We sell toys through supermarkets and online shops, and our range lacks a robot that a child can steer by hand signs as well as by remote. We need a small humanoid toy robot with an infrared remote, for children of six and up.

1. Volume is 100,000 sets a year, each one robot and one remote. This is a cheap product and cost per set decides most arguments. We have our own production lines and toolroom, so tooling can be spread over the run; slow handwork cannot.
2. The robot stands 260 mm tall, within 3 mm.
3. On tables and smooth floors it goes forwards and backwards at 0.1 m/s or more, turns on the spot, and looks as if it walks, with arms and legs swinging. It must stay upright if it stops in mid-stride.
4. A child can pose the arms. Either hand holds a 15 g prop with the arm straight out. Forcing an arm must not break the drive.
5. It answers a hand moved in front of its chest and nine commands from the remote, with sounds and lit eyes.
6. The robot runs on a rechargeable 3.7 V supply, draws 2.6 W in play and lasts 40 minutes. It charges from our 5 V USB lead, which ends in a 2.5 x 0.7 mm barrel plug.
7. The remote takes two AA cells. A reversed cell must do no harm.
8. Robot and remote with all cells weigh no more than 650 g.
9. It must pass ISO 8124-1 and IEC 62115. Cells are reached only with a tool, and the screws of their covers must not come loose from the covers.
10. No wire may be seen or reached from outside.
11. It will be knocked over daily, and must walk on afterwards.

# The design

**What the walk has to survive**

The limit of 650 g covers both things. With about 100 g for the remote, the robot may weigh 550 g, or 5.4 N.

A true step puts all of that on one foot. The boots' centres are 74 mm apart and each boot is about 60 mm wide, so its inner edge ends some 7 mm short of the robot's middle. On one foot the robot falls. Boots that overlap the middle would block each other. So the feet never leave the floor: each boot rolls, and the legs swing as the boots run ahead of each other.

**Two motors for everything**

One motor at the hips could swing the legs, but turning on the spot still needs two driven wheels, which makes three motors. I put one motor in each boot. Both forwards, it glides; with each slowed in turn, it shuffles; in opposition, the legs run to their stops and the robot turns.

A 22 mm roller needs 87 rpm for 0.1 m/s. A 130 motor turns at 8,000 rpm under load. Three 10:30 gear pairs and one 12:26 pair give 58.5:1, so the roller turns at 137 rpm and the robot glides at 0.16 m/s. In the shuffle both boots run and each in turn slows to 0.08 m/s, so the body makes (0.16 + 0.08) / 2 = 0.12 m/s. A last pair of 10:28 would glide at 0.12 m/s, but with one boot driven at a time the body would make only 0.06 m/s, and with each slowed to half speed 0.09 m/s. The price is slower steps. A worm would take fewer gears, but it locks when a child pushes the robot along.

Roller torque is 0.5 mN m x 58.5 x 0.65 = 19 mN m, or 1.7 N at the tread of each boot. Both boots give 3.4 N, where rolling on a smooth floor takes about a tenth of 5.4 N, so that is ample. The driver limits each motor to 0.47 A, which gives 30.4 mN m. The last gear's teeth then carry 30.4 / 6.5 = 4.7 N, so that mesh is 3 mm wide where the others are 1.6 mm.

The motor lies across the boot, and both boots use the same drive, not a mirrored one, so there is one set of gear tools. A 16 mm idler under the toe has a soft tyre too; its grip keeps the toe from skidding. The sole lies 1.8 mm above the floor. If the robot tips about 5 degrees, the toe or heel edge catches it.

**Keeping the body level on swinging legs**

The thigh is 43 mm from hip to knee. A hidden link parallel to it joins boot and body, so sole and body stay parallel. Both thighs could still lean the same way and let the body sink forwards. A rocker behind the hips therefore ties them, so that one goes back as the other comes forward.

Both thighs turn on one 4 mm steel axle. If a knock puts 50 N on one leg, 27 mm outside the hip frame's sleeve, the stress is 50 x 27 / 6.3 = 215 MPa. A 3 mm axle would see 510 MPa and probably stay bent. Bores in the body shell back the axle. The links' axle runs in a slot of each thigh and stops the leg at 12 degrees each way.

**Arms that swing, pose and give way**

A rod runs from a pin 12.5 mm from the hip's axis to a crank of 10 mm at the shoulder, so 12 degrees at the hip become about 15 at the arm. The arm goes forward as the leg on its side goes back.

With a rigid arm, a child's 10 N at 90 mm would put 0.9 N m / 10 mm = 90 N on the rod. So the crank drives the arm through a sprung toothed coupling. Its spring gives 2.0 N/mm x 5.4 mm = 11 N as the teeth ride over. On 20 degree ramps at a radius of 5.1 mm, with friction of 0.2, the teeth alone hold 34 mN m. Friction on the stub adds to this; I estimate 62 to 105 mN m in all for friction of 0.2 to 0.3, which keeps the rod to about 10 N.

The prop needs 0.147 N x 90 mm = 13 mN m at the shoulder, and the arm's own 27 g about 12 more. The sideways hinge and the elbow get their friction from squeezed O-rings, which I expect to hold 40 and 30 mN m at least. The elbow needs about 13.

The pod's slot stops the sideways hinge with the arm 20 degrees from upright. A thumb that points at the leg has its tip 87 mm down the arm and 22 mm inside the arm's middle line. It then stays 52.5 + 87 x sin 20 - 22 x cos 20 = 61.6 mm from the robot's middle, and the thigh, however far it swings, ends at 56.3 mm. A stop at 5 degrees would let the thumb in to 38 mm, in the thigh's way.

**Seeing a hand, hearing a remote**

Three openings in the chest hold two infrared emitters with a 38 kHz receiver between them. Black sleeves keep the emitters' light from leaking straight into the receiver. The same receiver hears the remote, which saves a part but means that the remote works best from the front. Two red lamps sit in black cups behind a smoked polycarbonate visor.

**Power and the two battery doors**

A 650 mAh lithium polymer cell holds 2.41 Wh; at 2.6 W that is 56 minutes. A 500 mAh cell would give 43, which leaves little for losses at 0.7 A. The larger cell is 8 mm thick instead of 6, and the back stands out 2 mm further for it, so that the door's hook clears it. It lies behind a door in the back, above the switch and the charge socket. Both doors hook in at one end. Their screws have a plain neck thinner than the thread, so they stay in the door.

In the remote, a rib beside each plus contact stands 0.6 mm proud. Only a cell's pip reaches past it, so a reversed cell closes no circuit.

**Materials and tools at 100,000 a year**

At this volume almost everything is injection moulded. Shells are ABS, mostly with 1.8 mm walls, split along a seam so that each half leaves its mould with draft. Red, white and black pieces are moulded in their own colours. Gears, links, cranks and shoulder stubs are acetal, because they rub on steel or on each other. Tyres are TPE. The nine-key mat is silicone, cured onto carbon pills that bridge the board's lands. Cell contacts are stamped from phosphor bronze. Side cores are kept for holes that no seam can release, such as the sole's screw pilots.

Motors, cells, speaker, switch, socket, O-rings, pins and screws are bought. Most screws are one size, 2.3 x 8 mm.

**Wires through moving legs**

Each motor's pair runs up inside the shin, past the knee, and through a window in the hip journal that is large enough for its plug. It can therefore be soldered to the motor early and plugged in late. The eyes' pair passes through the neck. The arms have no wires. The shins have a plain closed wall: through vents only 1.5 mm wide, the right motor's leads could be glimpsed close behind.

**Building it from the front**

The rear body shell is the tray. Switch, socket, speaker and main board go in first, then the finished legs on their hip frame, then arms and head. The rods slip onto their pins, and a screwed yoke holds shoulders, neck and rods while the leads are plugged in. The chest closes it with six screws from behind, which also open it for repair. The robot's cell changes through its door.

**Check against the brief**

- Height: met, 260.6 mm with legs together and 259.7 mm at full stride, within the 3 mm allowed.
- Speed: by calculation with 3.7 V at the motors, 0.16 m/s when it glides and 0.12 m/s when it shuffles. Driver, fuse and leads take part of that voltage, so 0.1 m/s isn't shown for the shuffle until their drop is worked out; if it falls short, each boot must slow less. On a nearly empty cell to be tested. Turning and the look of the walk: to be tested. In a turn the idlers must skid sideways; if they grip too well, they need harder tyres. Moves are timed, without encoders, so they shorten as the cell runs down.
- Upright in mid-stride: not shown yet. Both boots always stand, and midway between them the wheels bear from 34 mm before the hips to 19 mm behind. That the centre of mass stays within this, wherever the arms point, has to be worked out.
- Prop of 15 g: to be tested; about 25 mN m is needed at the shoulder. The coupling depends on friction: I estimate 38 mN m at 0.1 and 142 at 0.35, so it must be measured on first samples, and so must the O-rings' friction.
- Posing: met. An arm pushed right down stops with its thumb 61.6 - 56.3 = 5 mm clear of the thigh. A bent arm drawn back comes closer, and a prop may reach the leg; both are to be tried on first samples. Forcing an arm: to be tested, together with the coupling.
- Gestures, nine commands, sound and eyes: their lamps, receiver, keys and speaker are drawn; circuits and software aren't in the model yet and must be worked out; range to be tested.
- 40 minutes: met by calculation with a new cell: 2.41 Wh / 2.6 W is 56 minutes, and 44 with a fifth lost. The true losses at 0.7 A are to be tested; if they take that fifth, a cell that has aged by more than a tenth will fall short, and the bay must take a larger one. The draw of 2.6 W isn't shown: the motors take 2 W, and the circuits' share is still to be added up.
- Charging lead and AA cells: both fit. The boards are drawn without their circuits, so charging is to be tested. Reversed cell: met by the ribs.
- Mass: met by estimate. The pieces as drawn add up to about 560 g of the 650 g allowed, to be weighed. My budget of 500 g is missed by 60 g; heavy pieces must be lightened to regain it.
- Standards and knocks: to be tested. Captive door screws are provided.
- Hidden wires: met at the shins, which have no vents. The gaps at knees, hips and neck are to be tried with a probe on first samples, and the motors' warmth in closed boots is to be tested.
- Cost: not costed. The price of a set, with the time for its 68 screws and nine cemented joints, must be known before tools are ordered. Visor and ankle ring need their gates trimmed flush. The moulds for belt, left inner boot and remote rear have steep shut-offs that the toolmaker should lean further.

design.py (build123d, millimetres) builds the pieces and their assembly, and ends with product, the parts list, where each made piece names the folder of its shop programs. Its other words: bodies: what moves as one, the first standing still; joins: how the copies of a body hold; joints: a tree, each at 0 in the pose drawn; holds_by: the pair that keeps a setting, or hand, or load; stops: copies that meet at the end of a range; loops: pins that close a linkage; couples: gears, screws, belts and cables; followers: pushed along until they touch; rolls: how it runs on the floor; springs: their two ends; cables: drawn only; order: each copy with the way it comes from, and how far; show: about six seconds of the product at work; along: threaded on before the wire is fixed; beside: lies by the product; yearly: how many are made in a year; spec: the ratings, loads, sizes and flows of such a product; drives: what moves each axis; tools: tool points with their payload. Part 1 of 4:

FILE: design.py
"""Gesture-controlled toy robot with a drive in each boot, and its infrared remote."""

import functools
import math
from bisect import bisect
from itertools import accumulate

from build123d import *


# A shell half is drawn as it lies in its mould: u across, v up the robot, w away from the seam.
# Rows of a sculpted body: (v, u0, u1, height, u of the crest, fullness toward u0, fullness toward u1).
# Corners of an outline: (u, v) is sharp, (u, v, radius) is round, (u, v, THRU) lies on a flowing curve.
THRU = -1

# ---- Moulding and fastening
WALL = 1.8
DRAFT, PIN_DRAFT, LEAST_DRAFT, SEAM_DRAFT = 1.5, 0.7, 0.55, 2.5
PLAY = 0.25
BOND = 0.05
SCREW_D, SCREW_HEAD_D, SCREW_HEAD_H = 2.3, 4.4, 1.9
PILOT_D, PILOT_DEPTH, CLEAR_D, POST_D = 1.85, 14, 2.6, 4.6
SMALL_SCREW_D, SMALL_PILOT_D, SMALL_CLEAR_D, SMALL_POST_D = 1.7, 1.35, 2, 3.8
WELL_D, WELL_BOSS_D, WELL_FLOOR, SPIGOT = 5.0, 7.4, 1.6, 1.0
WASHER_D, WASHER_T = 8.0, 0.6
PRESS, LIGHT_PRESS, LEAD_IN = 0.05, 0.03, 0.4
SHAFT_D, SHAFT_PLAY = 2.0, 0.1

# ---- Axes, with the legs side by side
LEG_X, HIP_Z, KNEE_Z = 37, 127, 84
HIP_SWING = 12
SHOULDER_X, SHOULDER_Z, SHOULDER_TILT = 52.5, 202, 9.5
UPPER_ARM, FOREARM = 34.5, 36
HEAD_Z = 237.5

STRIDE = 9
ARM_REST = -4
SPREAD, ELBOW, WRIST = {1: 25, -1: 23}, {1: 13, -1: 44}, {1: 0, -1: 20}
REMOTE_AT, REMOTE_TURN = (48, -92, 0), -26

# ---- Boot
BOOT_FLOOR = 4.5
FOOT_ROWS = [(BOOT_FLOOR, -52.3, 38.5, 29.2, -18, 0.15, 0.62), (9, -53, 38, 29.4, -18, 0.15, 0.6), (13, -53, 33.5, 28.9, -19, 0.15, 0.5), (18, -52, 27, 27.6, -20, 0.15, 0.3),
             (24, -49, 20, 25.2, -20, 0.14, 0.2), (29, -44.5, 12, 21.8, -20, 0.12, 0.2), (33, -38, 5, 17.5, -19, 0.12, 0.2), (36, -30.5, 0, 11.5, -17, 0.1, 0.1), (37.5, -24, -4, 5, -15, 0, 0)]
# v, front, back, outer height, inner height, crest, fullness at the front, at the back
SHIN_ROWS = [(6, -17, 35, 22.5, 21, 8, 0.2, 0.4), (20, -18, 36, 23.5, 21.5, 8, 0.2, 0.4), (32, -19, 36, 25, 21.7, 9, 0.15, 0.4), (42, -19.3, 34.5, 26, 21.8, 10, 0.1, 0.35), (48, -19.5, 32.5, 24.4, 21.8, 9, 0.1, 0.3),
             (58, -20.7, 26, 19.4, 21.4, 5, 0.15, 0.3), (66, -23.3, 19.5, 16.7, 21.1, 0, 0.25, 0.3), (74, -26.5, 16, 16.8, 21, -3, 0.3, 0.3)]
CUFF_ROWS = [(71, -25.9, 17.8, 17.1, 21.5, -3, 0.33, 0.35), (76, -28.6, 18.6, 18.7, 23, -3, 0.38, 0.35), (80.6, -26.2, 16.6, 17.3, 21.6, -3, 0.38, 0.35)]
TOE_CAP = [(-60, 2), (-7, 2), (-13, 15, 2), (-22, 15, 3), (-29, 24, THRU), (-40.5, 32), (-46, 36), (-60, 36)]
TOE_RAISE = 1.0
TOE_FLUTES = {6.5: [(-52.4, 13), (-51.2, 18.5), (-48.2, 24)], 13.5: [(-49.2, 13), (-48, 18), (-44.6, 23.5)], 20.5: [(-43, 13), (-41.3, 17.5), (-37.6, 22)]}
SHIN_PANEL = [(-26, 28), (-4, 28), (-6, 40), (-11, 50, THRU), (-21, 57.5), (-26, 57.5)]
INSTEP_LUG = [(-26.5, 34), (-24.7, 42.5, 2.5), (-17, 46), (-15, 34)]
INSTEP_STEP = [(-23, 30), (-20.5, 41, 2), (-12, 43.5), (-10, 30)]
ANKLE, ANKLE_BASE_R, ANKLE_FACE_R, ANKLE_W = (5, 29.5), 17, 10.4, {True: 30.6, False: 26.6}
ANKLE_RING_R, ANKLE_RING_SEAT, ANKLE_PEG_D = 9.8, 0.8, 4
LINE = 1  # the width of the lines that are sunk in and round the discs, and in thumbs and ears
TONGUE, TONGUE_W = [(-18.5, 76), (-18.5, 87, 1.5), (-6, 90.5, 4), (11, 90.5, 4), (11, 76)], {True: 9.5, False: 12.5}

BOOT_SCREWS = [(-16.5, 66), (-45, 14.5), (26, 33)]
SOLE_FLOOR, SOLE_T, SOLE_BOSS_Z = 1.8, 1.5, 5.7
SOLE_SCREWS_U, SOLE_SCREW_W, SOLE_PILOT = (-24, 12), 21.5, 7.2

# ---- Foot drive: 130 motor, 10/30 three times and 12/26, 58.5 to 1; w runs along +x in both boots
MODULE, PINION_TEETH, WHEEL_TEETH, LAST_PINION_TEETH, AXLE_TEETH, SHIFT, BACKLASH = 0.5, 10, 30, 12, 26, 0.4, 0.08
MESHES = [(AXLE_TEETH, LAST_PINION_TEETH), *[(WHEEL_TEETH, PINION_TEETH)] * 3]  # wheel and pinion, from the axle up
RATIO = math.prod(count / pinion for count, pinion in MESHES)
ROLLER_D, ROLLER_W, ROLLER_HUB_D, TYRE_STRETCH, TYRE_LUG = 22, (-5.6, 0.4), 17, 0.05, (3, 0.8)
AXLE, AXLE_LENGTH = (19, ROLLER_D / 2), 23
TRAIN_ANGLES = (138, 123, 104, 87)
IDLER_D, IDLER_HUB_D, IDLER_HALF, IDLER_AXLE = 16, 12, 4, 20
IDLER = (-34, IDLER_D / 2)
GEAR_FACE, AXLE_FACE, GEAR_PITCH, GEAR_TOP, GEAR_SHAFT = 1.6, 3, 2.1, 12.6, 14  # the last mesh is wide enough for the stalled motor
ROLLER_BOSS = 0.35
PINION_W, AXLE_W = GEAR_TOP - 0.6, ROLLER_W[0] - ROLLER_BOSS  # pinion and roller are pressed on flush with their shafts' ends
CASE_RIM, CASE_FLOOR, CASE_BASE, CASE_WALL, COVER_T = 14.7, 2.6, 1, 1.3, 1.4
CASE_EARS, CASE_EAR_END, CASE_EAR_D, COVER_SPIGOT = [(-7.5, 26), (0, 10.2)], 1, 6.6, (4.4, 1.4)
MOTOR_FACE, MOTOR_LENGTH, MOTOR_D, MOTOR_FLAT, MOTOR_SHAFT, MOTOR_BOSS_D, MOTOR_NOSE = 9.8, 25, 20, 15, 8, 9.8, (6.15, 1.6)
MOTOR_TORQUE, MOTOR_PEAK, MOTOR_LIMIT, MOTOR_RPM, GEAR_EFFICIENCY = 0.0005, 0.0008, 0.47, 8000, 0.65  # the peak is what the driver's current limit gives

# ---- Leg linkage: a link parallel to the thigh keeps the sole level, a rocker swings the legs oppositely
# Both thighs turn on one steel axle and both links on another; the hip frame holds the two, and carries the rocker.
LINK_TOP = (-10.4, 118.2)
LINK_FOOT = (LINK_TOP[0], LINK_TOP[1] - HIP_Z + KNEE_Z)
PIN_D, PIN_PLAY, PIN_BOSS_D, HIP_AXLE, KNEE_PLAY = 4, 0.12, 7.6, 80, 0.15
LINK_W, LINK_T, LINK_HALF, LINK_EYE_D = 9, 4, 2.6, 7
LINK_PIN, LINK_PIN_W = 24, 16
JOURNAL_D, JOURNAL_FLATS, JOURNAL_KEY, JOURNAL_SCREW = 14, 10.6, 3.5, (4.7, 0)
PLUG_WAY = (-6.8, -3.4, -2.3, 2.3)  # the motor's lead passes the hip with its JST SH plug on
HIP_WALL_X, HIP_CRANK_X, HIP_CRANK_T, HIP_CRANK_D = 19.7, 14.5, 4, 17.4
HIP_BALL_Y, HIP_BALL_D, HIP_PIN_Y = 13.5, 6, -12.5
FRAME_HALF, FRAME_GRIP, FRAME_WEB, FRAME_COLLAR_D = (10.2, 6.2), 2.5, 3, 9.6
ROCKER_W, ROCKER_POST_D = (11.2, 16.2), 7
ROCKER_SEAT, ROCKER_FORK = ROCKER_W[1] + PLAY, HIP_BALL_D / 2 + 0.1
ROCKER = [(0, 7.4, 5), (5, 6.4, 4), (11.4, 7.4, 3), (16.2, 5.2, 0.8), (16.2, ROCKER_FORK, 0.4), (11.1, ROCKER_FORK, 2)]

# ---- Arm linkage: hip crank, rod, shoulder crank and a sprung slip coupling; lengths along the shoulder's axis count from the arm's hinge
PIVOT_D, PIVOT_SHOULDER_D, PIVOT_LENGTH, EYE_D = 4.6, 6.4, 3.1, 8.2
ROD_X, ROD_T, ROD_HALF, ROD_ALONG, ROD_STRAIGHT = 10.8, 2.1, 2.8, -26.3, 14
ROD_PLAY, ROD_FLOAT = 0.2, 0.7  # at the shoulder, and at the hip, where the slant of the shoulder's axis moves the eye along its pin
ROD_KEEPER, ROD_KEEPER_W = (ROD_X - ROD_T / 2 - ROD_FLOAT - WALL, ROD_X - ROD_T / 2 - ROD_FLOAT, 132.6, 137.4), 7
CRANK_R, CRANK_DISC_R, CRANK_DISC = 10, 8.3, (-18.5, -21)
COUPLING_R, COUPLING_T, COUPLING_TEETH, COUPLING_TOOTH = 6, 3, 12, 0.4
COUPLING_RIBS, COUPLING_RAMP, COUPLING_CREST = (4.5, 5.7), 20, 0.2  # shallow ramps, so that the coupling lifts before it binds on the stub's flats
STUB_KEY_D, COUPLING_KEY = 8, 2  # the stub is wider where the crank turns on it and the coupling slides on its flats
STUB_D, STUB_FLATS, STUB_JOURNAL_D, STUB_SQUARE, STUB_FLANGE, STUB_END = 6, 4.6, 12, 10, (-11.4, -10), -31
SPRING_WIRE, SPRING_D, SPRING_COILS, SPRING_FREE = 0.7, 8, 3, 12
SPRING_FITTED = CRANK_DISC[1] - COUPLING_T - STUB_END
# The yoke keeps both shoulders and the neck in the rear shell, and the rods on their pins.
YOKE = [(0, 197), (18, 197, 4), (22.6, 185.6, 1.5), (28.4, 186.4, 1.5), (36.6, 194.6, 1.5), (35.2, 203, 2), (26, 209.6, 2), (19.6, 209.6, 2), (18, 203.8, 2), (8, 203.8, 2), (5, 211.2, 1), (0, 211.2)]
YOKE_W, YOKE_SCREWS, YOKE_FINGER, YOKE_REACH = CRANK_DISC_R + 0.3, [(22.5, 206.5), (-22.5, 206.5)], (2.4, -6.3, -10.3), 10

# ---- Thigh
THIGH_ROWS = [(86.5, -26.3, 15, 15.4, 20.4, -3, 0.35, 0.4), (89.3, -27.8, 16.2, 16.8, 21.8, -3, 0.35, 0.4), (100, -27, 16.6, 16, 21.8, -3, 0.35, 0.4), (112, -22.8, 16.2, 13.8, 21.5, -2, 0.35, 0.4),
              (122, -18.3, 14.6, 11.6, 20.5, -1, 0.35, 0.4), (128, -15, 13, 10.2, 19.5, 0, 0.35, 0.4), (133, -11.5, 10.7, 8.6, 18.5, 0, 0.35, 0.4), (136.5, -7.7, 7.3, 6.4, 17, 0, 0.35, 0.4), (138.7, -3, 3, 3, 15, 0, 0.35, 0.4)]
HIP_FLAT_W, HIP_STEP_Z = 13.6, 111.5
KNEE_R, KNEE_W = 10, {True: 19.5, False: 23.6}
THIGH_PANEL, PANEL_RAISE = [(-15, 97, 2), (7, 97, 2), (9, 101, 2), (6.5, 130, 2), (3.5, 133.3, 2), (-4, 133.3, 2), (-7.5, 130, 2), (-17, 101, 2)], 3.2

THIGH_SCREW, PANEL_PEGS, PEG_D = (6.5, 117.5), [(-4, 104), (-2, 119.5)], 3

# ---- Torso
# v, half width, front depth, rear depth, fullness in front, behind
CHEST_ROWS = [(144, 24.7, 22.6, 20, 0.3, 0.5), (151, 23.6, 21.4, 20, 0.25, 0.5), (156, 26, 21.8, 21, 0.2, 0.45), (164, 32.5, 24, 23, 0.15, 0.4), (173, 39, 27.3, 25, 0.15, 0.4), (182, 42.5, 30.2, 26.5, 0.2, 0.4),
              (192, 43, 31, 27.5, 0.25, 0.4), (200, 41.5, 28.5, 27.5, 0.3, 0.4), (207, 38.5, 23.5, 26, 0.35, 0.4), (212, 34, 17, 23, 0.4, 0.4), (214.6, 28.5, 9, 19, 0.4, 0.4)]
SKIRT_ROWS = [(139.8, 29, 26.4, 23.5, 0.4, 0.5), (143, 28.8, 26.2, 23.3, 0.4, 0.5), (146, 28.2, 25.4, 22.6, 0.4, 0.5)]
PELVIS_ROWS = [(112, 11, 12, 12, 0.3, 0.5), (113.3, 17.5, 18, 17, 0.4, 0.6), (115.5, 22.2, 22, 20, 0.5, 0.7), (120, 22.7, 25.5, 21.5, 0.5, 0.7), (127, 22.7, 27, 22, 0.5, 0.7), (136, 22.7, 26.3, 22, 0.5, 0.7), (143, 22.7, 24.5, 21, 0.5, 0.7)]
SHOULDER_FACE, SHOULDER_WALL = -14.0, 2.4
SENSOR_Z, SENSOR_PITCH, SENSOR_HOLE_D = 185.5, 10.4, 6.8
CHEST_RAISE = 1.3
CHEST_PLATE = [(0, 152.2), (5, 152.2), (9.8, 158.5), (18.3, 164.4, THRU), (28.4, 172.4, THRU), (37.6, 182), (31.8, 189.4, THRU), (28.3, 198, THRU), (27, 210.8), (19.8, 202.6, THRU), (9.8, 196.8), (11.3, 192.6),
               (13.9, 185.3, THRU), (11.9, 177.9, THRU), (5.4, 172.2), (4.6, 168.2), (0, 168.2)]
SHOULDER_CREASE = [(27.7, 212.4), (28.9, 198, THRU), (32.4, 189.8, THRU), (38.4, 182.8), (39.1, 183.8), (34, 190.8, THRU), (30.8, 199, THRU), (28.9, 212.4)]
CODPIECE = [(0, 114.6), (10, 115.2), (13.6, 126, THRU), (14.6, 141), (0, 141)]
BIB, BIB_SINK = [(0, 204.4, THRU), (9, 207, THRU), (15.5, 214), (15.5, 216), (0, 216)], 0.5
RIB_STUD = [(27, 157.7, 1), (30.3, 157.3, 1), (33, 162.3, 1.5), (31, 165.3, 1), (25, 163, 1)]
COLLAR_ROWS = [(203, 30, 25.5), (214, 27.6, 29.6), (224, 23.6, 29.2)]
COLLAR_SCOOP = [(213.9, 25.6, 27.6), (225, 21.3, 27.2)]
COLLAR_CORE = [(204.5, 26, 23.6), (211.6, 25.5, 26.6)]
COLLAR_TOP = [(215.2, -1), (222.2, 18, 10), (223, 40), (230, 40), (230, -1)]
BELT_Z, BELT_HALF, BELT_DEPTH = (146.2, 150.4), 26.8, 24.6
BELT_PLATE = [(0, 124.4), (7.3, 128.5, 0.6), (7.8, 136.5, 0.6), (12, 140.2, 0.6), (25, 140.2), (24, 147.8), (0, 147.8)]
BELT_ROWS = [(123, 26, 28.8), (132, 28, 29), (140, 30.4, 28.3), (150, 29.5, 26.7)]
BUCKLE = [(0, 136, 4), (7.6, 143, 5), (6.4, 149.3, 2), (0, 149.6)]
TAB = (-3.7, 3.7, 161.8, 171)
BELT_PEGS = [(0, 131), (-10, 143.5), (10, 143.5)]
TORSO_SCREWS = [(side * u, v) for u, v in ((14, 207.5), (33.2, 175.5), (17.4, 140.5)) for side in (1, -1)]
TORSO_ROOF = 211.8

# ---- The back and what the torso holds
BACKPACK, BACKPACK_W = (-25.5, 25.5, 163, 205), 32.5
BAY, BAY_FLOOR, DOOR_T, DOOR_LEDGE = (-21.2, 21.2, 174, 201), 20, 1.6, 1.2
DOOR_SCREW, DOOR_SCREW_GAP, DOOR_CUP_D, DOOR_CUP, HOOK_HALF = 12, 4.9, 7, 2, 3
CAPTIVE_NECK, CAPTIVE_HOLE_D, CAPTIVE_ROOM_D = (1.7, 7.2), 2, 3.2  # the thread leaves the shell before it reaches the door
DOOR_PILOT = DOOR_SCREW - DOOR_T + 0.7
CELL, CELL_AT, CELL_PAD = (37, 25.5, 8), (-2.4, 186.9), (30, 16, 2.9)  # an 802535 pouch with its protection board
CONNECTOR, CONNECTOR_AT = (4.5, 13, 5.9), (18.7, 188.5)
SWITCH_AT, SWITCH_BODY, SWITCH_TRAVEL, SWITCH_PINS = (-15, 169), (8.6, 3.7, 3.7), 2, 4
SOCKET_AT, SOCKET_BODY, SOCKET_NOSE_D = (15, 169), (5, 4.6, 8.5), 4
SPEAKER_AT, SPEAKER_D, SPEAKER_W = (0, 150.5), 27, (10.5, 15.5)
GRILLE = [(153.5, 18), (156.5, 15), (159.5, 10)]
SPEAKER_PAD = (10, 10, 1)
CLAMP, CLAMP_W, CLAMP_T = [(0, 144.5), (6, 144.5, 2), (14, 163, 2), (25, 165, 2), (25, 172, 2), (0, 172)], SPEAKER_W[0] - SPEAKER_PAD[2], 1.4
CLAMP_SCREWS = [(u, SOCKET_AT[1]) for u in (8.8, 22.2, -22.2)]
MAIN_BOARD, MAIN_BOARD_W, MAIN_BOARD_T = [(0, 175), (24.5, 175, 1), (27.2, 180, 1), (27.2, 203, 1.5), (3.5, 203, 1), (3.5, 198.6, 1), (0, 198.6)], 18, 1.6
MAIN_SCREWS, MAIN_RESTS = [(24.2, 188), (-24.2, 188)], [(side * u, v) for u, v in ((19, 177.5), (6, 177.5), (10, 199.5)) for side in (1, -1)]
SENSOR_BOARD, SENSOR_BOARD_W, BOARD_T = [(0, 162), (7.5, 162, 1), (7.5, 179.5, 1), (21.6, 179.5, 1), (21.6, 191, 1), (0, 191)], 18, 1.2
SENSOR_SCREWS, SENSOR_PAD_W, SENSOR_LIFT = [(18.3, SENSOR_Z), (-18.3, SENSOR_Z), (0, 175.4)], 27.2, 2.2
BUTTON_AT, BUTTON_BODY, BUTTON_LEG, BUTTON_TRAVEL, BUTTON_GAP = (0, 166.5), (5.1, 5.1, 1.5), (2.85, 1.85), 0.3, 0.3  # a TS-1187A
BOARD_HOLE_D, LEAD_HOLE_D, LEAD_PITCH = 2.5, 0.9, 2.54
# Where the leads plug in, as (u, v), and the pads that the eyes' lead is soldered to
PLUGS = {"speaker": (-19.4, 179.3), "switch": (-11, 178.4), "eyes": (-3.5, 178.4), "right motor": (3.5, 178.4), "left motor": (9.5, 178.4), "charge": (17, 179.1), "cell": (9.6, 198.1), "sensors": (-9.3, 199.4)}
PLUG_H, PLUG_TOP, WIRE_D, RIBBON_D = 0.8, 7, 0.8, 0.7
SENSOR_PLUG, EYE_PADS, REMOTE_PLUG = (0, 165.5), (0, -3.9), (13, 91.5)

# ---- Head
HELMET_R, HELMET_DEPTH, HELMET_POWER = 22.2, {True: 25, False: 23}, 2.15
VISOR = [(0, -12.7, THRU), (9, -11.6, THRU), (17.2, -8.3), (18.4, -3, THRU), (19, 2), (16.4, 7, THRU), (11.8, 10.8), (6.8, 7.5), (0, 7.5)]
CREST = [(0, 11.2), (4, 11.6, 2), (8.6, 16, 4), (9.6, 24), (0, 24)]
CREST_SHIELD = [(0, 12.8, 0.5), (3.9, 15, 1), (4.2, 18, 1), (2.6, 19.6), (2.4, 24), (0, 24)]
HELMET_GROOVES = (29, 39, 49)
VISOR_SINK, VISOR_T, VISOR_BEAD = 0.5, 3.1, (1.5, 0.45)
VISOR_FLANGE, VISOR_FOOT = (-19, 19, -13.9, 12.2), 7.5
NECK, NECK_FLANGE = (7, 5.5), 1.8
HELMET_SCREWS = [(0, 16.4), (7.6, -15.6), (-7.6, -15.6)]
EYE_X, EYE_V, EYE_CUP_R = 10, 0.5, 6.3
REFLECTOR_W, REFLECTOR_SCREWS = (7, 8.4), [(7.4, 13.4), (-7.4, 13.4)]
REFLECTOR = [(0, -7.2), (14.6, -7.2, 5), (17.3, 0.5, 6), (14.6, 8, 4), (10.6, 9.6), (10, 15.6, 2), (4.9, 16.2, 2), (4, 10.6, 1), (0, 10.6)]
EYE_BOARD, VISOR_PROPS = (-13.8, 13.8, -6, 6.5), [(15.8, EYE_V), (-15.8, EYE_V)]
EAR_V, EAR_R, EAR_W = -6.3, 6.3, 25.4
EAR_PEGS, EAR_PEG_D = (EAR_V, 4), 2.6
EAR_BAR = [(0, -13), (4, -13, 4), (7.2, -6.3, 6), (3.5, 0, 1), (3.6, 7.4, 1), (2.1, 9.8, 1), (0, 9.8)]

# ---- Arm
POD_BASE, POD_R, POD_W = -13.6, 12.8, 15
POD = [(POD_BASE, 13.3), (POD_BASE, -15.9), (-7.5, -16.6, 6), (POD_R, -9.5, 11), (POD_R, 12.8, 12)]
POD_ROUNDING = [(0, 0), (4, 0.13), (8, 0.36), (11, 0.9), (13.4, 2.1), (POD_W, 4)]
POD_RIDGE = [(-12.6, 8), (-12.6, 13.8), (-0.6, 14.8, 1), (6.6, 11.2), (4, 8)]
POD_PANEL = [(-10.6, 8, 1.5), (-10.6, -13.4, 1.5), (-6.5, -13.2, 3), (2, -9.5), (-2, 9.5)]
POD_PEG, SPREAD_LIMITS = (-8.6, 9.2), (10.5, 78)  # counted from square to the shoulder's axis; the lower one keeps hand and thumb off the thigh
BARREL_R, BARREL_HALF = 9.6, 5.7
HINGE_RING, HINGE_SQUEEZE, HINGE_RECESS, HINGE_PLAY = (7.5, 1.5), 0.18, 1.9, 0.1  # two O-rings give spread and elbow their friction
# v, front, back, height, crest, fullness
ARM_NECK_ROWS = [(-21, -5.4, 5.4, 6.3, 0, 0.5, 0.5), (-3, -5.2, 5.2, 6.3, 0, 0.5, 0.5)]
ARM_BLOCK_ROWS = [(-27.7, -6.6, 6.6, 9.3, 0, 0.75, 0.75), (-24.7, -9.4, 9.4, 9.8, 0, 0.75, 0.75), (-21.7, -9.4, 9.4, 9.6, 0, 0.75, 0.75), (-19, -7, 7, 7.6, 0, 0.75, 0.75)]
ELBOW_R, ELBOW_TONGUE_W, ELBOW_W = 6.3, 5, 10.4
FOREARM_ROWS = [(-FOREARM, -8.2, 8.2, 8, 6.4, 0, 0.7, 0.7), (-28.5, -9.4, 10.5, 10.3, 7.2, 0, 0.62, 0.62), (-22.5, -10, 12, 11.6, 10.8, 0, 0.6, 0.6), (-12, -10, 13, 12.2, 11.8, 0, 0.6, 0.6), (-6.9, -6.6, 13, 11.2, 11.2, 0, 0.7, 0.6)]
ELBOW_GUARD_ROWS = [(-9, 8, 12.5, 8.6, 0, 0.8, 0.5), (1.5, 8, 12.2, 8, 0, 0.8, 0.5), (6.6, 7.2, 10, 6, 0, 0.8, 0.6)]
ELBOW_WEB, ELBOW_LIMITS = [(-4, -8), (-4, -3), (9, 1), (9, -8)], (-2, 90)
ARM_PEG, ARM_PEG_D = (6.1, -23.2), 3.6
FOREARM_SCREW, WRIST_D, WRIST_WALL, WRIST_HEAD_D = (2.5, -24), 7.4, 3.6, 9
WRIST_RING, THUMB_RING, SQUEEZE = (5, 1.5), (1.9, 1), 0.2  # bore and cord of the O-rings that give wrist and thumb their friction
THUMB_HUB_D, THUMB_RECESS = 6.2, 1.4
HAND_ROWS = [(-33.4, -10.4, 10.4, 1.6, 0, 0.9, 0.9), (-31.5, -10.9, 10.9, 5.4, 0, 0.8, 0.8), (-25.3, -11.3, 11.3, 8.6, 0, 0.8, 0.8), (-22, -11.7, 11.7, 12.2, 0, 0.75, 0.75), (-14.4, -12, 12, 14.3, 0, 0.7, 0.7),
             (-6.8, -11.3, 11.3, 11.8, 0, 0.7, 0.7), (-0.3, -10.4, 10.4, 7.8, 0, 0.7, 0.7)]
PALM_DEPTHS = [(-17, 0.5), (-13, 2.4), (-8.8, 7.7), (-6.8, 9.6), (-3.6, 9.6), (-1.1, 8.7), (-0.3, 5.4)]
FINGER_DEPTHS = [(-33.4, 7.5), (-32.6, 10), (-31.5, 11.2), (-29, 11.7), (-26.4, 8.7), (-25.3, 6.3), (-22, 0.6)]
KNUCKLE_V, KNUCKLE_R = -24.5, 3.6
HAND_PLATE = [(0, -20.6), (5.6, -20.6, 1), (7, -14, 2), (5.6, -3.4, 1), (0, -3.4)]
PALM, FINGER_LINES = (-8.7, 8.7, -29.8, -2.2), (-5, 0, 5)
THUMB_AT, THUMB_HALF, THUMB_PIN, THUMB_LIMITS = (-5.2, -5.6, -5.8), 3.3, 20, (-39, 20)
THUMB_LINES = [((-5.2, -2), -20), ((-9.3, -8), 85)]
THUMB = [(5.5, -0.2, 0.3), (1.4, 2.6, 2), (-3.4, 2.6, 1), (-5.4, 0.7), (-11.2, -2, 0.8), (-11.7, -7.5, 1), (-9.8, -15.4, 1.4), (-6.3, -13.6, 1.4), (-7.4, -8.3, 1), (-7, -5.4, 0.6), (-3.8, -4.2), (-2, -2.6, 1), (4.6, -2.2, 1)]

# ---- Remote
REMOTE = [(0, 0), (10.5, 0, 2), (21.5, 4.2, 3), (25, 8.5, 3), (26, 30.5, 3), (24.2, 34, 1), (24.2, 50, 12), (30.7, 65, 4), (31.4, 74), (31.4, 108.5), (29.7, 110.2), (26.5, 119, 4), (20.5, 125, 3), (14.8, 125.5), (14.6, 127), (0, 127)]
REMOTE_FRONT_W, REMOTE_FIELD_W, REMOTE_REAR_W = 6.6, 5.4, 18.6
REMOTE_FIELD = [(0, 45.6), (5.3, 45.6, 1), (5.5, 41), (4.6, 39), (4.6, 26.5), (7.8, 20), (9.6, 6.8), (13.2, 6), (17, 10.6), (12.7, 25.5), (12.7, 50), (18.7, 59.5, 12), (19.7, 77.4), (18.3, 80.6), (18.3, 101.8), (16.6, 104.4), (15.4, 115.5),
                (12.3, 111.6), (0, 111.6)]
REMOTE_NOSE = [(0, 112.6), (11.2, 112.6, 1.5), (14.3, 119.5), (13.8, 126.4), (0, 126.4)]
REMOTE_NOSE_DISH = [(0, 119.5), (8.4, 119.5, 1), (10.6, 124), (0, 124)]
REMOTE_CHEEK = [(19.5, 81), (30.2, 70.4), (30.7, 107.4), (19.5, 102)]
REMOTE_CHEEK_DISH = [(22.8, 84), (28.4, 78.4), (28.6, 102.4), (22.8, 99.2)]
REMOTE_CORNER_DISH = [(18.8, 106), (24.2, 108.8), (21.4, 116.6), (18, 116)]
REMOTE_GRIP, REMOTE_GRIP_STEPS = [(15.2, 26.6, 0.9), (21.4, 18.8, 0.9), (21.4, 23, 0.9), (15.2, 30.8, 0.9)], (0, 7.4, 14.8)
REMOTE_STRAP = [(20.6, 77.6), (20.4, 74.6), (27.2, 65.6), (28.6, 68.8)]
REMOTE_ARC = [(-14, 56.4), (0, 51.6, THRU), (14, 56.4), (14, 57.6), (0, 52.7, THRU), (-14, 57.6)]
REMOTE_RAMP = [(7.3, -0.9), (22, 0.1), (7, 0.1)]
REMOTE_HEEL = [(0, 0.7), (10.3, 0.7), (20.6, 4.8), (22.6, 8.8), (18.4, 9.6), (13.6, 4.9), (9, 5.6), (0, 5.6)]
KEY_V, KEY_R, KEY_W, MAT_T = 87.5, 4.9, 8.2, 1.2
MAT_W = REMOTE_FIELD_W - WALL - MAT_T
KEY_ARROW = [(-6.4, 14.2, 1.8), (-6.4, 5.9, 1.6), (0, 7.8, 9), (6.4, 5.9, 1.6), (6.4, 14.2, 1.8), (0, 15.4, 20)]
KEY_CORNER = [(4.4, 21.6, 1.6), (4.9, 17.4, 1.6), (9, 16.4, 4), (14.4, 11, 1.5), (16.5, 13.2, 1.5), (15, 21.6, 1.6)]
KEY_CONTACTS = [(0, 0), (0, 11), (-11, 0), (0, -11), (11, 0), (11.6, 18.4), (-11.6, 18.4), (11.6, -18.4), (-11.6, -18.4)]
INDICATOR_AT, INDICATOR_D, EMITTER_V, EMITTER_PINS_V = (0, 108.6), 3.2, 122.6, 115

# ---- The remote's back and inside
REMOTE_SCREWS, REMOTE_JOINT_W = [(17, 120.2), (-17, 120.2), (19.6, 14), (-19.6, 14)], 5
REMOTE_BOARD, REMOTE_BOARD_SCREWS = [(0, 63.5), (22, 63.5, 1), (26, 72, 1), (26, 108, 1), (12, 117.5, 1), (0, 117.5)], [(side * 21.4, v) for v in (84, 99) for side in (1, -1)]
REMOTE_RESTS, REST_D, REST_GAP = [(13.5, 68.5), (-13.5, 68.5), (0, 75.5)], 2.2, 0.1  # they take a hard push on the lower keys, and keep the board off the contacts' screws
KEY_MAT, MAT_RIM, MAT_WEB, KEY_TRAVEL, KEY_PILL = (-18.8, 18.8, 63.5, 111.5), 1.2, 0.5, 0.45, (3.5, 0.4)
MAT_PILLARS = [(4.5, 4.5), (8.2, 13.4), (13.4, 8.2), (2.6, 17.6)]
AA_D, AA_LENGTH, AA_X, AA_W = 14.3, 50.3, 7.35, 9.4  # IEC R6 cells
AA_BAY, AA_FLOOR = (-14.8, 14.8, 11, 68), (1.0, 2.2)
AA_ENDS = (12.45, 67.65)  # the faces of the contacts
PLUS_GUARD = (3.8, 5, -2, 0.6)  # a rib beside each plus contact: only a cell's pip reaches past it, so a reversed cell closes no circuit
CONTACT_T, CONTACT_WIDE, CONTACT_FOOT, CONTACT_HOLE, CONTACT_LEAF = 0.3, 5.6, 7.6, 5.2, 10.7
CONTACT_RADIUS, CONTACT_WEB = 0.9, 2
CELL_SPRING_WIRE, CELL_SPRING_D, CELL_SPRING_COILS, CELL_SPRING_FREE = 0.45, 5.4, 4, 9.5
CELL_SPRING_FITTED = AA_ENDS[1] - AA_ENDS[0] - AA_LENGTH


# ---------------------------------------------------------------- Forms that the pieces are built from

def tan(degrees):
    return math.tan(math.radians(degrees))


def polar(radius, degrees, centre=(0, 0)):
    return centre[0] + radius * math.cos(math.radians(degrees)), centre[1] + radius * math.sin(math.radians(degrees))


def rect(u0, u1, v0, v1, radius=0):
    return [(u0, v0, radius), (u1, v0, radius), (u1, v1, radius), (u0, v1, radius)]


def around(centre, across, high, radius=0):
    return rect(centre[0] - across / 2, centre[0] + across / 2, centre[1] - high / 2, centre[1] + high / 2, radius)


def both(half):
    """A symmetric outline from its right half, which starts and ends on the middle line."""
    whole = half + [(-p[0], *p[1:]) for p in half[-2:0:-1]]
    return [p for k, p in enumerate(whole) if p[0] or not whole[k - 1][1] == p[1] == whole[(k + 1) % len(whole)][1]]


def placed(outline, degrees=0, at=(0, 0), flip=1):
    c, s = polar(1, degrees)
    return [(at[0] + c * flip * p[0] - s * p[1], at[1] + s * flip * p[0] + c * p[1], *p[2:]) for p in outline]


def contour(outline, w=0.0, inset=0.0):
    """The outline as a wire at height w, moved inward by inset."""
    if sum(a[0] * b[1] - b[0] * a[1] for a, b in zip(outline, outline[1:] + outline[:1])) < 0:
        outline = outline[::-1]
    count, given = len(outline), [Vector(p[0], p[1], w) for p in outline]
    marks = [p[2] if len(p) > 2 else 0 for p in outline]
    ways = [(given[(k + 1) % count] - given[k]).normalized() for k in range(count)]
    points = [p + Vector(0, 0, 1).cross(ways[k - 1] + ways[k]) * (inset / (1 + ways[k - 1].dot(ways[k]))) for k, p in enumerate(given)]
    turns = [math.atan2(ways[k - 1].cross(ways[k]).Z, ways[k - 1].dot(ways[k])) for k in range(count)]
    legs = [max(r - math.copysign(1, t) * inset, 0.2) * math.tan(abs(t) / 2) if r > 0 else 0 for r, t in zip(marks, turns)]
    fits = [min(1, ((points[(k + 1) % count] - points[k]).length - 0.05) / (legs[k] + legs[(k + 1) % count] or 1e-9)) for k in range(count)]
    legs = [leg * min(fits[k - 1], fits[k]) for k, leg in enumerate(legs)]
    first = next(k for k in range(count) if marks[k] != THRU)
    edges, run = [], [points[first] + ways[first] * legs[first]]
    for k in [(first + step) % count for step in range(1, count + 1)]:
        run.append(points[k] - ways[k - 1] * legs[k])
        if marks[k] != THRU:
            edges.append(Edge.make_line(*run) if len(run) == 2 else Edge.make_spline(run))
            if legs[k]:
                edges.append(Edge.make_tangent_arc(run[-1], ways[k - 1], points[k] + ways[k] * legs[k]))
            run = [points[k] + ways[k] * legs[k]]
    return Wire(edges)


def pad(outline, *levels, smooth=False):
    """A solid through levels (w, inset) of one outline."""
    return Solid.make_loft([contour(outline, w, inset) for w, inset in levels], ruled=not smooth)


def slab(outline, w0, w1, draft=DRAFT, inset=0.0):
    """A prism that has its outline at w0 and narrows toward w1; a negative draft widens it."""
    if not draft:
        return Solid.extrude(Face(contour(outline, w0, inset)), (0, 0, w1 - w0))
    return pad(outline, (w0, inset), (w1, inset + abs(w1 - w0) * tan(draft)))


def peg(at, d, w0, w1, draft=PIN_DRAFT):
    """A round pin or hole, d across at w0, that narrows toward w1; a negative draft widens it."""
    plane = Plane((at[0], at[1], w0), x_dir=(0.6, 0.8, 0), z_dir=(0, 0, w1 - w0))
    if not draft:
        return Solid.make_cylinder(d / 2, abs(w1 - w0), plane)
    return Solid.make_cone(d / 2, d / 2 - abs(w1 - w0) * tan(draft), abs(w1 - w0), plane)


def turned(profile, at=(0, 0)):
    """A profile of (radius, w) turned about the w axis through at."""
    return Pos(*at) * Solid.revolve(Plane.XZ * Face(contour(profile)), 360, Axis.Z).rotate(Axis.Z, 53)


def bore(at, d, w0, w1, lead=LEAD_IN, through=False, draft=0.0):
    """A bore, d across at w1, with a lead-in at its mouth w0, and at w1 too if it runs through to a face there."""
    way, r = math.copysign(1, w1 - w0), d / 2
    mouth = lambda w, way, r: [(0, w - 0.1 * way), (r + lead + 0.1, w - 0.1 * way), (r, w + lead * way)]
    return turned(mouth(w0, way, r + (abs(w1 - w0) - lead) * tan(draft)) + (mouth(w1, -way, r)[::-1] if through else [(r, w1), (0, w1)]), at)


def spindle(profile, v=0.0):
    """A profile of (radius, u) turned about a line that lies in the seam."""
    return Plane((0, v, 0), x_dir=(0, 1, 0), z_dir=(1, 0, 0)) * turned(profile).rotate(Axis.Z, -53)


def bar(start, end, d):
    """A round bar or bore between two points; one that lies in the seam has its own seam there too."""
    way = Vector(end) - Vector(start)
    side = way.cross(Vector(0, 0, 1))
    return Solid.make_cylinder(d / 2, way.length, Plane(start, x_dir=side if side.length else (1, 0, 0), z_dir=way))


def flowing(rows):
    """The row at any v, on curves that pass through the given rows and never overshoot them."""
    rates = [[(q - p) / (b[0] - a[0]) for p, q in zip(a, b)] for a, b in zip(rows, rows[1:])]
    slopes = [rates[0], *([2 * p * q / (p + q) if p * q > 0 else 0 for p, q in zip(a, b)] for a, b in zip(rates, rates[1:])), rates[-1]]

    def row(v):
        k = min(max(bisect([r[0] for r in rows], v) - 1, 0), len(rows) - 2)
        h = rows[k + 1][0] - rows[k][0]
        t = min(max((v - rows[k][0]) / h, 0), 1)
        return [(1 + 2 * t) * (1 - t) ** 2 * a + t * (1 - t) ** 2 * h * p + t * t * (3 - 2 * t) * b + t * t * (t - 1) * h * q for a, b, p, q in zip(rows[k], rows[k + 1], slopes[k], slopes[k + 1])]
    return row


def straight(rows):
    """The row at any v, on straight lines between the given rows."""
    def row(v):
        k = min(max(bisect([r[0] for r in rows], v) - 1, 0), len(rows) - 2)
        t = min(max((v - rows[k][0]) / (rows[k + 1][0] - rows[k][0]), 0), 1)
        return [a + (b - a) * t for a, b in zip(rows[k], rows[k + 1])]
    return row


def inward(row, v, wall):
    """The row at v of the surface that lies wall inside (outside, if negative) the given one."""
    near = [(row(v + wall * math.sin(k * math.pi / 40)), wall * math.cos(k * math.pi / 40)) for k in range(-20, 21)]
    most, least = (max, min) if wall >= 0 else (min, max)
    return v, most(r[1] + d for r, d in near), least(r[2] - d for r, d in near), least(r[3] - d for r, d in near), *row(v)[4:]


ROUND_QUARTER = [(1, 0), (1, 0.15), (0.932, 0.449), (0.645, 0.808), (0.23, 1.004)]
SQUARE_QUARTER = [(1, 0), (1, 0.3), (1, 0.8), (0.88, 1), (0.35, 1)]


def arch(row, tilt, facets):
    """The points of a half section, from seam to seam; it leans in from the seam, and tilts so that the ends have draft."""
    v, u0, u1, high, crest, *fulls = row
    crest, sides = min(max(crest, u0 + 0.3 * (u1 - u0)), u1 - 0.3 * (u1 - u0)), []
    for end, full in zip((u0, u1), fulls):
        quarter = [(1, 0), (1, full), (full, 1)] if facets else [(a + (c - a) * full, b + (d - b) * full) for (a, b), (c, d) in zip(ROUND_QUARTER, SQUARE_QUARTER)]
        lean = min(tan(SEAM_DRAFT) * high / abs(end - crest), 0.4)
        sides.append([Vector(crest + (end - crest) * a * (1 - lean * b), v + tilt * high * b, high * b) for a, b in quarter])
    return sides[0] + sides[1][::-1]


def body(rows, wall=0.0, past=(None, None), facets=False, creased=False, tilt=(DRAFT, DRAFT)):
    """Half a sculpted link, standing on the seam plane. With wall: the room inside it, which runs out of an end by past."""
    row = straight(rows) if facets or creased else flowing(rows)
    start, end = rows[0][0] + (wall if past[0] is None else -past[0]), rows[-1][0] - (wall if past[1] is None else -past[1])
    if facets or creased:
        levels = [start, *(r[0] for r in rows[1:-1] if start + 0.5 < r[0] < end - 0.5), end]
    else:
        fine = [inward(row, start + (end - start) * k / 120, wall) for k in range(121)]
        run = [0, *accumulate(math.hypot(b[0] - a[0], max(abs(q - p) for p, q in zip(a[1:4], b[1:4]))) for a, b in zip(fine, fine[1:]))]
        count, along = (16 if run[-1] > 20 else 3), straight([(s, r[0]) for s, r in zip(run, fine)])
        levels = [along(run[-1] * k / count)[1] for k in range(count + 1)]
    tilts = straight([(rows[0][0], tan(tilt[0])), (rows[-1][0], -tan(tilt[1]))])
    arches = [arch(inward(row, v, wall), tilts(v)[1], facets) for v in levels]
    if facets:
        strips = [Face.make_bezier_surface([[a[k], a[k + 1]], [b[k], b[k + 1]]]) for a, b in zip(arches, arches[1:]) for k in range(len(a) - 1)]
        flats = [Face(Wire.make_polygon(points)) for points in (arches[0], arches[-1], [a[0] for a in arches] + [a[-1] for a in arches[::-1]])]
        return Solid(Shell(strips + flats)).fix()
    skin = Shell.make_loft([Wire([Edge.make_bspline(a, [0, 0, 0, *range(8), 7, 7, 7], 3)]) for a in arches], ruled=creased)
    seams = [e for e in skin.edges() if (e @ 0.5).Z < 0.001]
    low, *_, high = sorted((e for e in skin.edges() if (e @ 0.5).Z > 0.001), key=lambda e: (e @ 0.5).Y)
    chords = [Edge.make_line(e @ 0, e @ 1) for e in (low, high)]
    return Solid(Shell([*skin.faces(), Face(Wire([low, chords[0]])), Face(Wire([high, chords[1]])), Face(Wire([*seams, *chords]))])).fix()


def side_rows(rows, outer):
    """Rows with an outer and an inner height, for one of the two halves."""
    return [(*r[:3], r[3] if outer else r[4], *r[5:]) for r in rows]


def face_rows(rows, front):
    """Rows with a half width, a front and a rear depth, for one of the two halves."""
    return [(r[0], -r[1], r[1], r[2] if front else r[3], 0, *[r[4] if front else r[5]] * 2) for r in rows]


def round_rows(rows, full):
    return [(v, -half, half, depth, 0, full, full) for v, half, depth in rows]


def common(first, second):
    return Compound(list((first & second).solids()))


def height(shape, at):
    """How high the shape's outside stands above a point of the seam plane."""
    return max(p.Z for p, _ in shape.find_intersection_points(Axis((at[0] + 0.03, at[1] + 0.02, 0), (0, 0, 1))))


def relief(rows, outline, rise, bevel):
    """A panel that stands rise above a sculpted body, with a bevel all round."""
    base, raised = body(rows), body(rows, -rise)

    def rim(inset, level):
        edges = [[edge.position_at(k / 6) for k in range(7)] for edge in contour(outline, 0, inset).edges()]
        return Wire([Edge.make_spline([(p.X, p.Y, level((p.X, p.Y))) for p in points], parameters=list(range(7))) for points in edges])
    rims = [rim(-0.3, lambda at: 1), rim(0, lambda at: height(base, at) - 0.3), rim(bevel, lambda at: height(raised, at) + 0.3), rim(bevel + 0.1, lambda at: 40)]
    return common(raised, Solid.make_loft(rims, ruled=True))


def post(at, w0=0.0, d=POST_D):
    """A boss from w0 up into the shell's wall."""
    return peg(at, d, w0, 34, -PIN_DRAFT)


def pilot(at, w0, w1, d=PILOT_D):
    """The hole that a tapping screw cuts its thread in."""
    return peg(at, d, w0, w0 + math.copysign(min(abs(w1 - w0), PILOT_DEPTH), w1 - w0), LEAST_DRAFT)


def well(at, w0=0.0):
    """What is cut from the half that a screw goes in by: a socket for the other half's spigot, the hole, and the head's well."""
    socket, step, seat = POST_D / 2 + 0.1, w0 + SPIGOT, w0 + SPIGOT + WELL_FLOOR
    return turned([(0, w0 - 0.5), (socket, w0 - 0.5), (socket - 0.02, step), (CLEAR_D / 2, step), (CLEAR_D / 2, seat), (WELL_D / 2, seat), (WELL_D / 2 + 34 * tan(PIN_DRAFT), seat + 34), (0, seat + 34)], at)


def screw_bosses(points, wells, w0=0.0):
    return [post(at, w0 or -0.5, WELL_BOSS_D if wells else POST_D) for at in points]

def screw_seats(points, wells, skin, w0=0.0):
    """Finishes the screw bosses of the half being built: wells on one half, spigots and pilots on the other."""
    if wells:
        add([well(at, w0) for at in points], mode=Mode.SUBTRACT)
    else:
        add([peg(at, POST_D - 0.1, 1, -w0 - SPIGOT) for at in points])
        add([pilot(at, -w0 - SPIGOT - 0.1, height(skin, at) - WALL - 0.5) for at in points], mode=Mode.SUBTRACT)


def teeth(count, shift, w0, w1):
    """An involute gear, with a tooth on +u."""
    pitch = MODULE * count / 2
    base, root, tip = pitch * math.cos(math.radians(20)), pitch - MODULE * (1.25 - shift), pitch + MODULE * (1 + shift - 0.25 * (shift > 0))
    involute = lambda r: math.sqrt(max((r / base) ** 2 - 1, 0)) - math.acos(min(base / r, 1))
    half = lambda r: math.degrees((MODULE * (math.pi / 2 + 2 * shift * tan(20)) - BACKLASH) / (2 * pitch) + involute(pitch) - involute(r))
    radii, edges = [root + (tip - root) * k / 4 for k in range(5)], []
    for k in range(count):
        rise, fall, then = ([(*polar(r, 360 * n / count + side * half(r)), w0) for r in radii] for n, side in ((k, -1), (k, 1), (k + 1, -1)))
        edges += [Edge.make_spline(rise), Edge.make_line(rise[-1], fall[-1]), Edge.make_spline(fall[::-1]), Edge.make_line(fall[0], then[0])]
    return Solid.extrude(Face(Wire(edges)), (0, 0, w1 - w0))


def mirrored(shape):
    return shape.mirror(Plane.XY)


# ---------------------------------------------------------------- The skin: the outside of each link's halves, and with wall the room inside it

def boss_disc(at, base_r, base_w, face_r, face_w, wall=0.0):
    """A round boss with a bevel up to its face."""
    foot = base_w - 9
    return turned([(0, foot), (base_r + 0.3 - wall, foot), (base_r - wall, base_w - 0.5 * wall), (face_r - 0.4 * wall, face_w - wall, 0.8), (0, face_w - wall)], at)


def dimple(at, radius, w, depth=1.1):
    """A sunk ring that leaves a low dome in a face at height w."""
    return turned([(0, w + 1), (0, w - 0.1), (radius * 0.45, w - 0.3, THRU), (radius - 1.3, w - depth), (radius - 0.7, w - depth), (radius, w), (radius, w + 1)], at)


def ankle_disc(outer, wall=0.0):
    return boss_disc(ANKLE, ANKLE_BASE_R, ANKLE_W[outer] - 7.5, ANKLE_FACE_R, ANKLE_W[outer], wall)


def knee_recess(outer, wall=0.0):
    return peg((0, KNEE_Z), 2 * (KNEE_R + 0.7 + wall), TONGUE_W[outer] - 0.3 - wall, 30, -DRAFT)


@functools.cache
def boot_skin(outer):
    shin, top = side_rows(SHIN_ROWS, outer), ANKLE_W[outer]
    with BuildPart() as skin:
        add(body(shin))
        add(common(body(shin, -0.5), slab(SHIN_PANEL, -1, 30)))
        add(peg(ANKLE, 2 * (ANKLE_BASE_R + LINE), 5, 30, -DRAFT).cut(body(shin, 0.5, past=(1, 1))), mode=Mode.SUBTRACT)
        add(body(FOOT_ROWS, tilt=(PIN_DRAFT, DRAFT)))
        add(common(body(FOOT_ROWS, -TOE_RAISE, past=(0, None), tilt=(PIN_DRAFT, DRAFT)), slab(TOE_CAP, -1, 32)))
        for w, line in TOE_FLUTES.items():  # shelves, which draw sideways
            front, back = ([(u + shift, v, mark) for (u, v), mark in zip(line, (0, THRU, 0))] for shift in (-3, 0))
            add(slab(front + back[::-1], w, w + 7, -DRAFT), mode=Mode.SUBTRACT)
        add(body(side_rows(CUFF_ROWS, outer), creased=True))
        add(ankle_disc(outer))
        add(pad(INSTEP_LUG, (0, 0), (6.8, 0.2), (8, 1.3)))
        if not outer:
            add(pad(INSTEP_STEP, (0, 0), (14.4, 0.4), (15.6, 1.5)))  # the gap beside it is filled
        add(knee_recess(outer), mode=Mode.SUBTRACT)
        add(pad(TONGUE, (0, 0), (TONGUE_W[outer] - 0.6, 0.3), (TONGUE_W[outer], 0.9)))
        for side in (1, -1):
            add(slab(around((ANKLE[0] + side * 12.4, ANKLE[1]), 7, 1), top - 6, top + 1, -DRAFT).cut(ankle_disc(outer, 0.6)), mode=Mode.SUBTRACT)
        add(peg(ANKLE, 2 * ANKLE_RING_R + 0.2, top - ANKLE_RING_SEAT, top + 1, -DRAFT) if outer else dimple(ANKLE, 7.4, top, 0.9), mode=Mode.SUBTRACT)
    return skin.part


@functools.cache
def boot_room(outer):
    with BuildPart() as room:
        add(body(FOOT_ROWS, WALL, past=(1, None), tilt=(PIN_DRAFT, DRAFT)))
        add(body(side_rows(SHIN_ROWS, outer), WALL, past=(None, 0.5)))
        add(body(side_rows(CUFF_ROWS, outer), WALL, creased=True))
        add(ankle_disc(outer, WALL + 0.4))
        add(slab([(-23.6, 30), (-22.8, 41, 1), (-15, 43.5), (-15, 30)], 0, 5.8))
        if not outer:
            add(slab([(-21, 29), (-18.9, 39.5, 1), (-9, 42.2), (-9, 29)], 0, 13.6))
        add(knee_recess(outer, WALL), mode=Mode.SUBTRACT)
        add(slab(rect(TONGUE[0][0] + WALL, TONGUE[-1][0] - WALL, 70, 95), 0, TONGUE_W[outer] - WALL))
    return room.part


def hip_scoop(wall=0.0):
    """The flat on the thigh's inner side, where the pelvis lies."""
    return pad(rect(-50, 40, HIP_STEP_Z - 0.6 * wall, 160), (HIP_FLAT_W - wall, 0), (HIP_FLAT_W + 10 - wall, -6))


def knee_disc(outer, wall=0.0):
    foot, top = TONGUE_W[outer] + PLAY - wall, KNEE_W[outer]
    return turned([(0, foot), (KNEE_R + 0.2 - wall, foot), (KNEE_R - wall, top - 2.6 - 0.4 * wall), (7.3 - 0.4 * wall, top - wall, 0.8), (0, top - wall)], (0, KNEE_Z))


@functools.cache
def thigh_skin(outer):
    knee, top = (0, KNEE_Z), KNEE_W[outer]
    with BuildPart() as skin:
        add(body(side_rows(THIGH_ROWS, outer)))
        if not outer:
            add(hip_scoop(), mode=Mode.SUBTRACT)
        add(knee_disc(outer))
        add(Compound([slab(around((side * 8.2, KNEE_Z), 5, LINE), top - 4, top + 1, -DRAFT) for side in (1, -1)]).cut(knee_disc(outer, 0.5)), mode=Mode.SUBTRACT)
        if outer:
            add(dimple(knee, 5.6, top, 0.9), mode=Mode.SUBTRACT)
        else:
            add(turned([(0, top - 1), (5.4, top - 1), (5, top + 1.2, 0.3), (0, top + 1.2)], knee))
    return skin.part


def shoulder_point(along, up=0.0):
    """A point in the front view, along and above the left shoulder's axis, counted from the arm's hinge."""
    return placed([(along, up)], SHOULDER_TILT, (SHOULDER_X, SHOULDER_Z))[0]


def shoulder_flats(wall=0.0):
    flat = [shoulder_point(SHOULDER_FACE - wall, 25), shoulder_point(SHOULDER_FACE - wall, -26), shoulder_point(5, -26), shoulder_point(5, 25)]
    return [slab(placed(flat, flip=side), 0, 35, -PIN_DRAFT) for side in (1, -1)]


def waist_forms(front, wall=0.0):
    return [body(face_rows(CHEST_ROWS, front), wall, past=(1, TORSO_ROOF - CHEST_ROWS[-1][0]) if wall > 0.5 else (None, None)), body(face_rows(SKIRT_ROWS, front), wall), body(face_rows(PELVIS_ROWS, front), wall, past=(None, 0.6 if wall > 0.5 else None), creased=wall > 0.5)]


def belt_band(depth, foot):
    return body(round_rows([(foot, BELT_HALF, depth), (BELT_Z[1], BELT_HALF - 0.2, depth - 0.3)], 0.35))


@functools.cache
def codpiece():
    return relief(face_rows(PELVIS_ROWS, True), both(CODPIECE), 0.6, 1.0)


@functools.cache
def torso_skin(front):
    chest = face_rows(CHEST_ROWS, front)
    with BuildPart() as skin:
        add(waist_forms(front))
        if front:
            add(relief(chest, both(CHEST_PLATE), CHEST_RAISE, 1.3))
            add(codpiece())
            add([slab(outline, -1, 35, -0.6).cut(body(chest, BIB_SINK)) for outline in (both(BIB), SHOULDER_CREASE, placed(SHOULDER_CREASE, flip=-1))], mode=Mode.SUBTRACT)
        else:
            add(belt_band(22, BELT_Z[0] - 0.6))
            collar_scoop = body(round_rows(COLLAR_SCOOP, 0.2))
            add(body(round_rows(COLLAR_ROWS, 0.2)))
            add(Plane.YZ * slab(COLLAR_TOP, -40, 40, 0), mode=Mode.SUBTRACT)
            add(collar_scoop, mode=Mode.SUBTRACT)
            add(pad(rect(*BACKPACK, 5), (10, 0), (BACKPACK_W - 1.5, 0.6), (BACKPACK_W, 2)))
        add([pad(placed(RIB_STUD, flip=side), (0, 0), (3, 0.15), (4.2, 1)) for side in (1, -1)])
        add(shoulder_flats(), mode=Mode.SUBTRACT)
    return skin.part


def helmet_dome(front, wall=0.0):
    radius, depth = HELMET_R - wall, HELMET_DEPTH[front] - wall
    curve = [(radius * (math.cos(t) ** (2 / HELMET_POWER) - tan(DRAFT) * math.sin(t) * math.cos(t)), 0, depth * math.sin(t) ** (2 / HELMET_POWER)) for t in (k * math.pi / 12 for k in range(6))]
    side = Edge.make_spline([*curve, (0, 0, depth)], [(-tan(SEAM_DRAFT), 0, 1), (-1, 0, 0)])
    return Solid.revolve(Face(Wire([side, Edge.make_line((0, 0, depth), (0, 0, 0)), Edge.make_line((0, 0, 0), curve[0])])), 360, Axis.Z).rotate(Axis.Z, -83)


@functools.cache
def helmet_skin(front):
    with BuildPart() as skin:
        add(helmet_dome(front))
        add(common(helmet_dome(front, -0.4), slab(both(CREST), -1, 28, 0.8)))
        add(common(helmet_dome(front, -0.9), slab(both(CREST_SHIELD) if front else rect(-2.4, 2.4, 16.4, 24), -1, 28, 0.8)))
        if front:
            add(common(helmet_dome(front, -VISOR_BEAD[1]), slab(both(VISOR), 5, 28, 0.8, -VISOR_BEAD[0] - 0.2)))
        flutes = [slab(placed([(-0.5, 19.2), (0.5, 19.2), (1.1, 24), (-1.1, 24)], side * angle), -1, 24, -0.8) for angle in HELMET_GROOVES for side in (1, -1)]
        add(Compound(flutes).cut(helmet_dome(front, 0.6), peg((0, 0), 40, -2, 0, 0)), mode=Mode.SUBTRACT)
    return skin.part


def pod_form(wall=0.0):
    return pad(POD, *((w * (POD_W - wall) / POD_W, inset + wall * (1 - 0.12 * inset)) for w, inset in POD_ROUNDING), smooth=not wall)


@functools.cache
def pod_skin():
    with BuildPart() as skin:
        add(pod_form())
        add(pad(POD_RIDGE, (0, 0), (3.6, 0.15), (5.4, 1.3)))
        add(pad(POD_PANEL, (POD_W - 3, 0), (POD_W + 0.1, 0.1), (POD_W + 0.6, 0.7)))
        add(turned([(0, 8), (11.5, 8), (11.3, POD_W - 1.2), (9.9, POD_W + 0.9, 1.5), (7.9, POD_W + 1.1), (7.3, POD_W + 2.1, 0.4), (0, POD_W + 2.1)]))
        add(dimple((0, 0), 6.2, POD_W + 2.1), mode=Mode.SUBTRACT)
    return skin.part


def barrel(radius, half):
    """Half a drum that lies along u, with draft on its ends."""
    return common(bar((-half - 1, 0, 0), (half + 1, 0, 0), 2 * radius), slab(rect(-half, half, -20, 20), 0, 20, PIN_DRAFT))


@functools.cache
def upper_arm_skin():
    with BuildPart() as skin:
        add(barrel(BARREL_R, BARREL_HALF))
        add(body(ARM_NECK_ROWS))
        add(body(ARM_BLOCK_ROWS, facets=True))
        add(slab(rect(-ELBOW_R, ELBOW_R, -UPPER_ARM - ELBOW_R, -21.5, ELBOW_R), 0, ELBOW_TONGUE_W - HINGE_PLAY))
    return skin.part


@functools.cache
def forearm_skin(outer):
    with BuildPart() as skin:
        add(body(side_rows(FOREARM_ROWS, outer), facets=True))
        add(body(ELBOW_GUARD_ROWS, facets=True))
        add(turned([(0, ELBOW_TONGUE_W), (ELBOW_R, ELBOW_TONGUE_W), (ELBOW_R - 0.1, ELBOW_W, 0.8), (0, ELBOW_W)]))
        add(slab(ELBOW_WEB, ELBOW_TONGUE_W, ELBOW_W - 1.3))
        if outer:
            add(dimple((0, 0), 4.2, ELBOW_W, 0.7), mode=Mode.SUBTRACT)
    return skin.part


def palm_rows(depths):
    """Rows for a part of the hand on the palm's side of the seam; it is as wide as the back of the hand."""
    back = straight(HAND_ROWS)
    return [(v, *back(v)[1:3], depth, 0, 0.92, 0.92) for v, depth in depths]


@functools.cache
def hand_skin():
    with BuildPart() as skin:
        add(body(HAND_ROWS, facets=True))
        add([mirrored(body(palm_rows(depths), facets=True)) for depths in (PALM_DEPTHS, FINGER_DEPTHS)])
        knuckle = [(0, -13.3), (2.2, -12.8, THRU), (KNUCKLE_R, -11.7), (KNUCKLE_R, 11.7), (2.2, 12.8, THRU), (0, 13.3)]
        add(spindle(knuckle, KNUCKLE_V))  # centred on the parting line
        add(Compound([slab(rect(u - 0.55, u + 0.55, -32.4, -21.4), 2, 16, -DRAFT) for u in FINGER_LINES]).cut(body(HAND_ROWS, 0.6, facets=True)), mode=Mode.SUBTRACT)
        add(common(body(HAND_ROWS, -0.5, facets=True), slab(both(HAND_PLATE), 5, 17)))
    return skin.part


def remote_form(front, wall=0.0):
    top = REMOTE_FRONT_W if front else REMOTE_REAR_W
    return pad(both(REMOTE), (0, wall), (top - 2.6 - 0.4 * wall, wall + (top - 2.6) * tan(DRAFT)), (top - wall, 2.4 + 0.4 * wall))
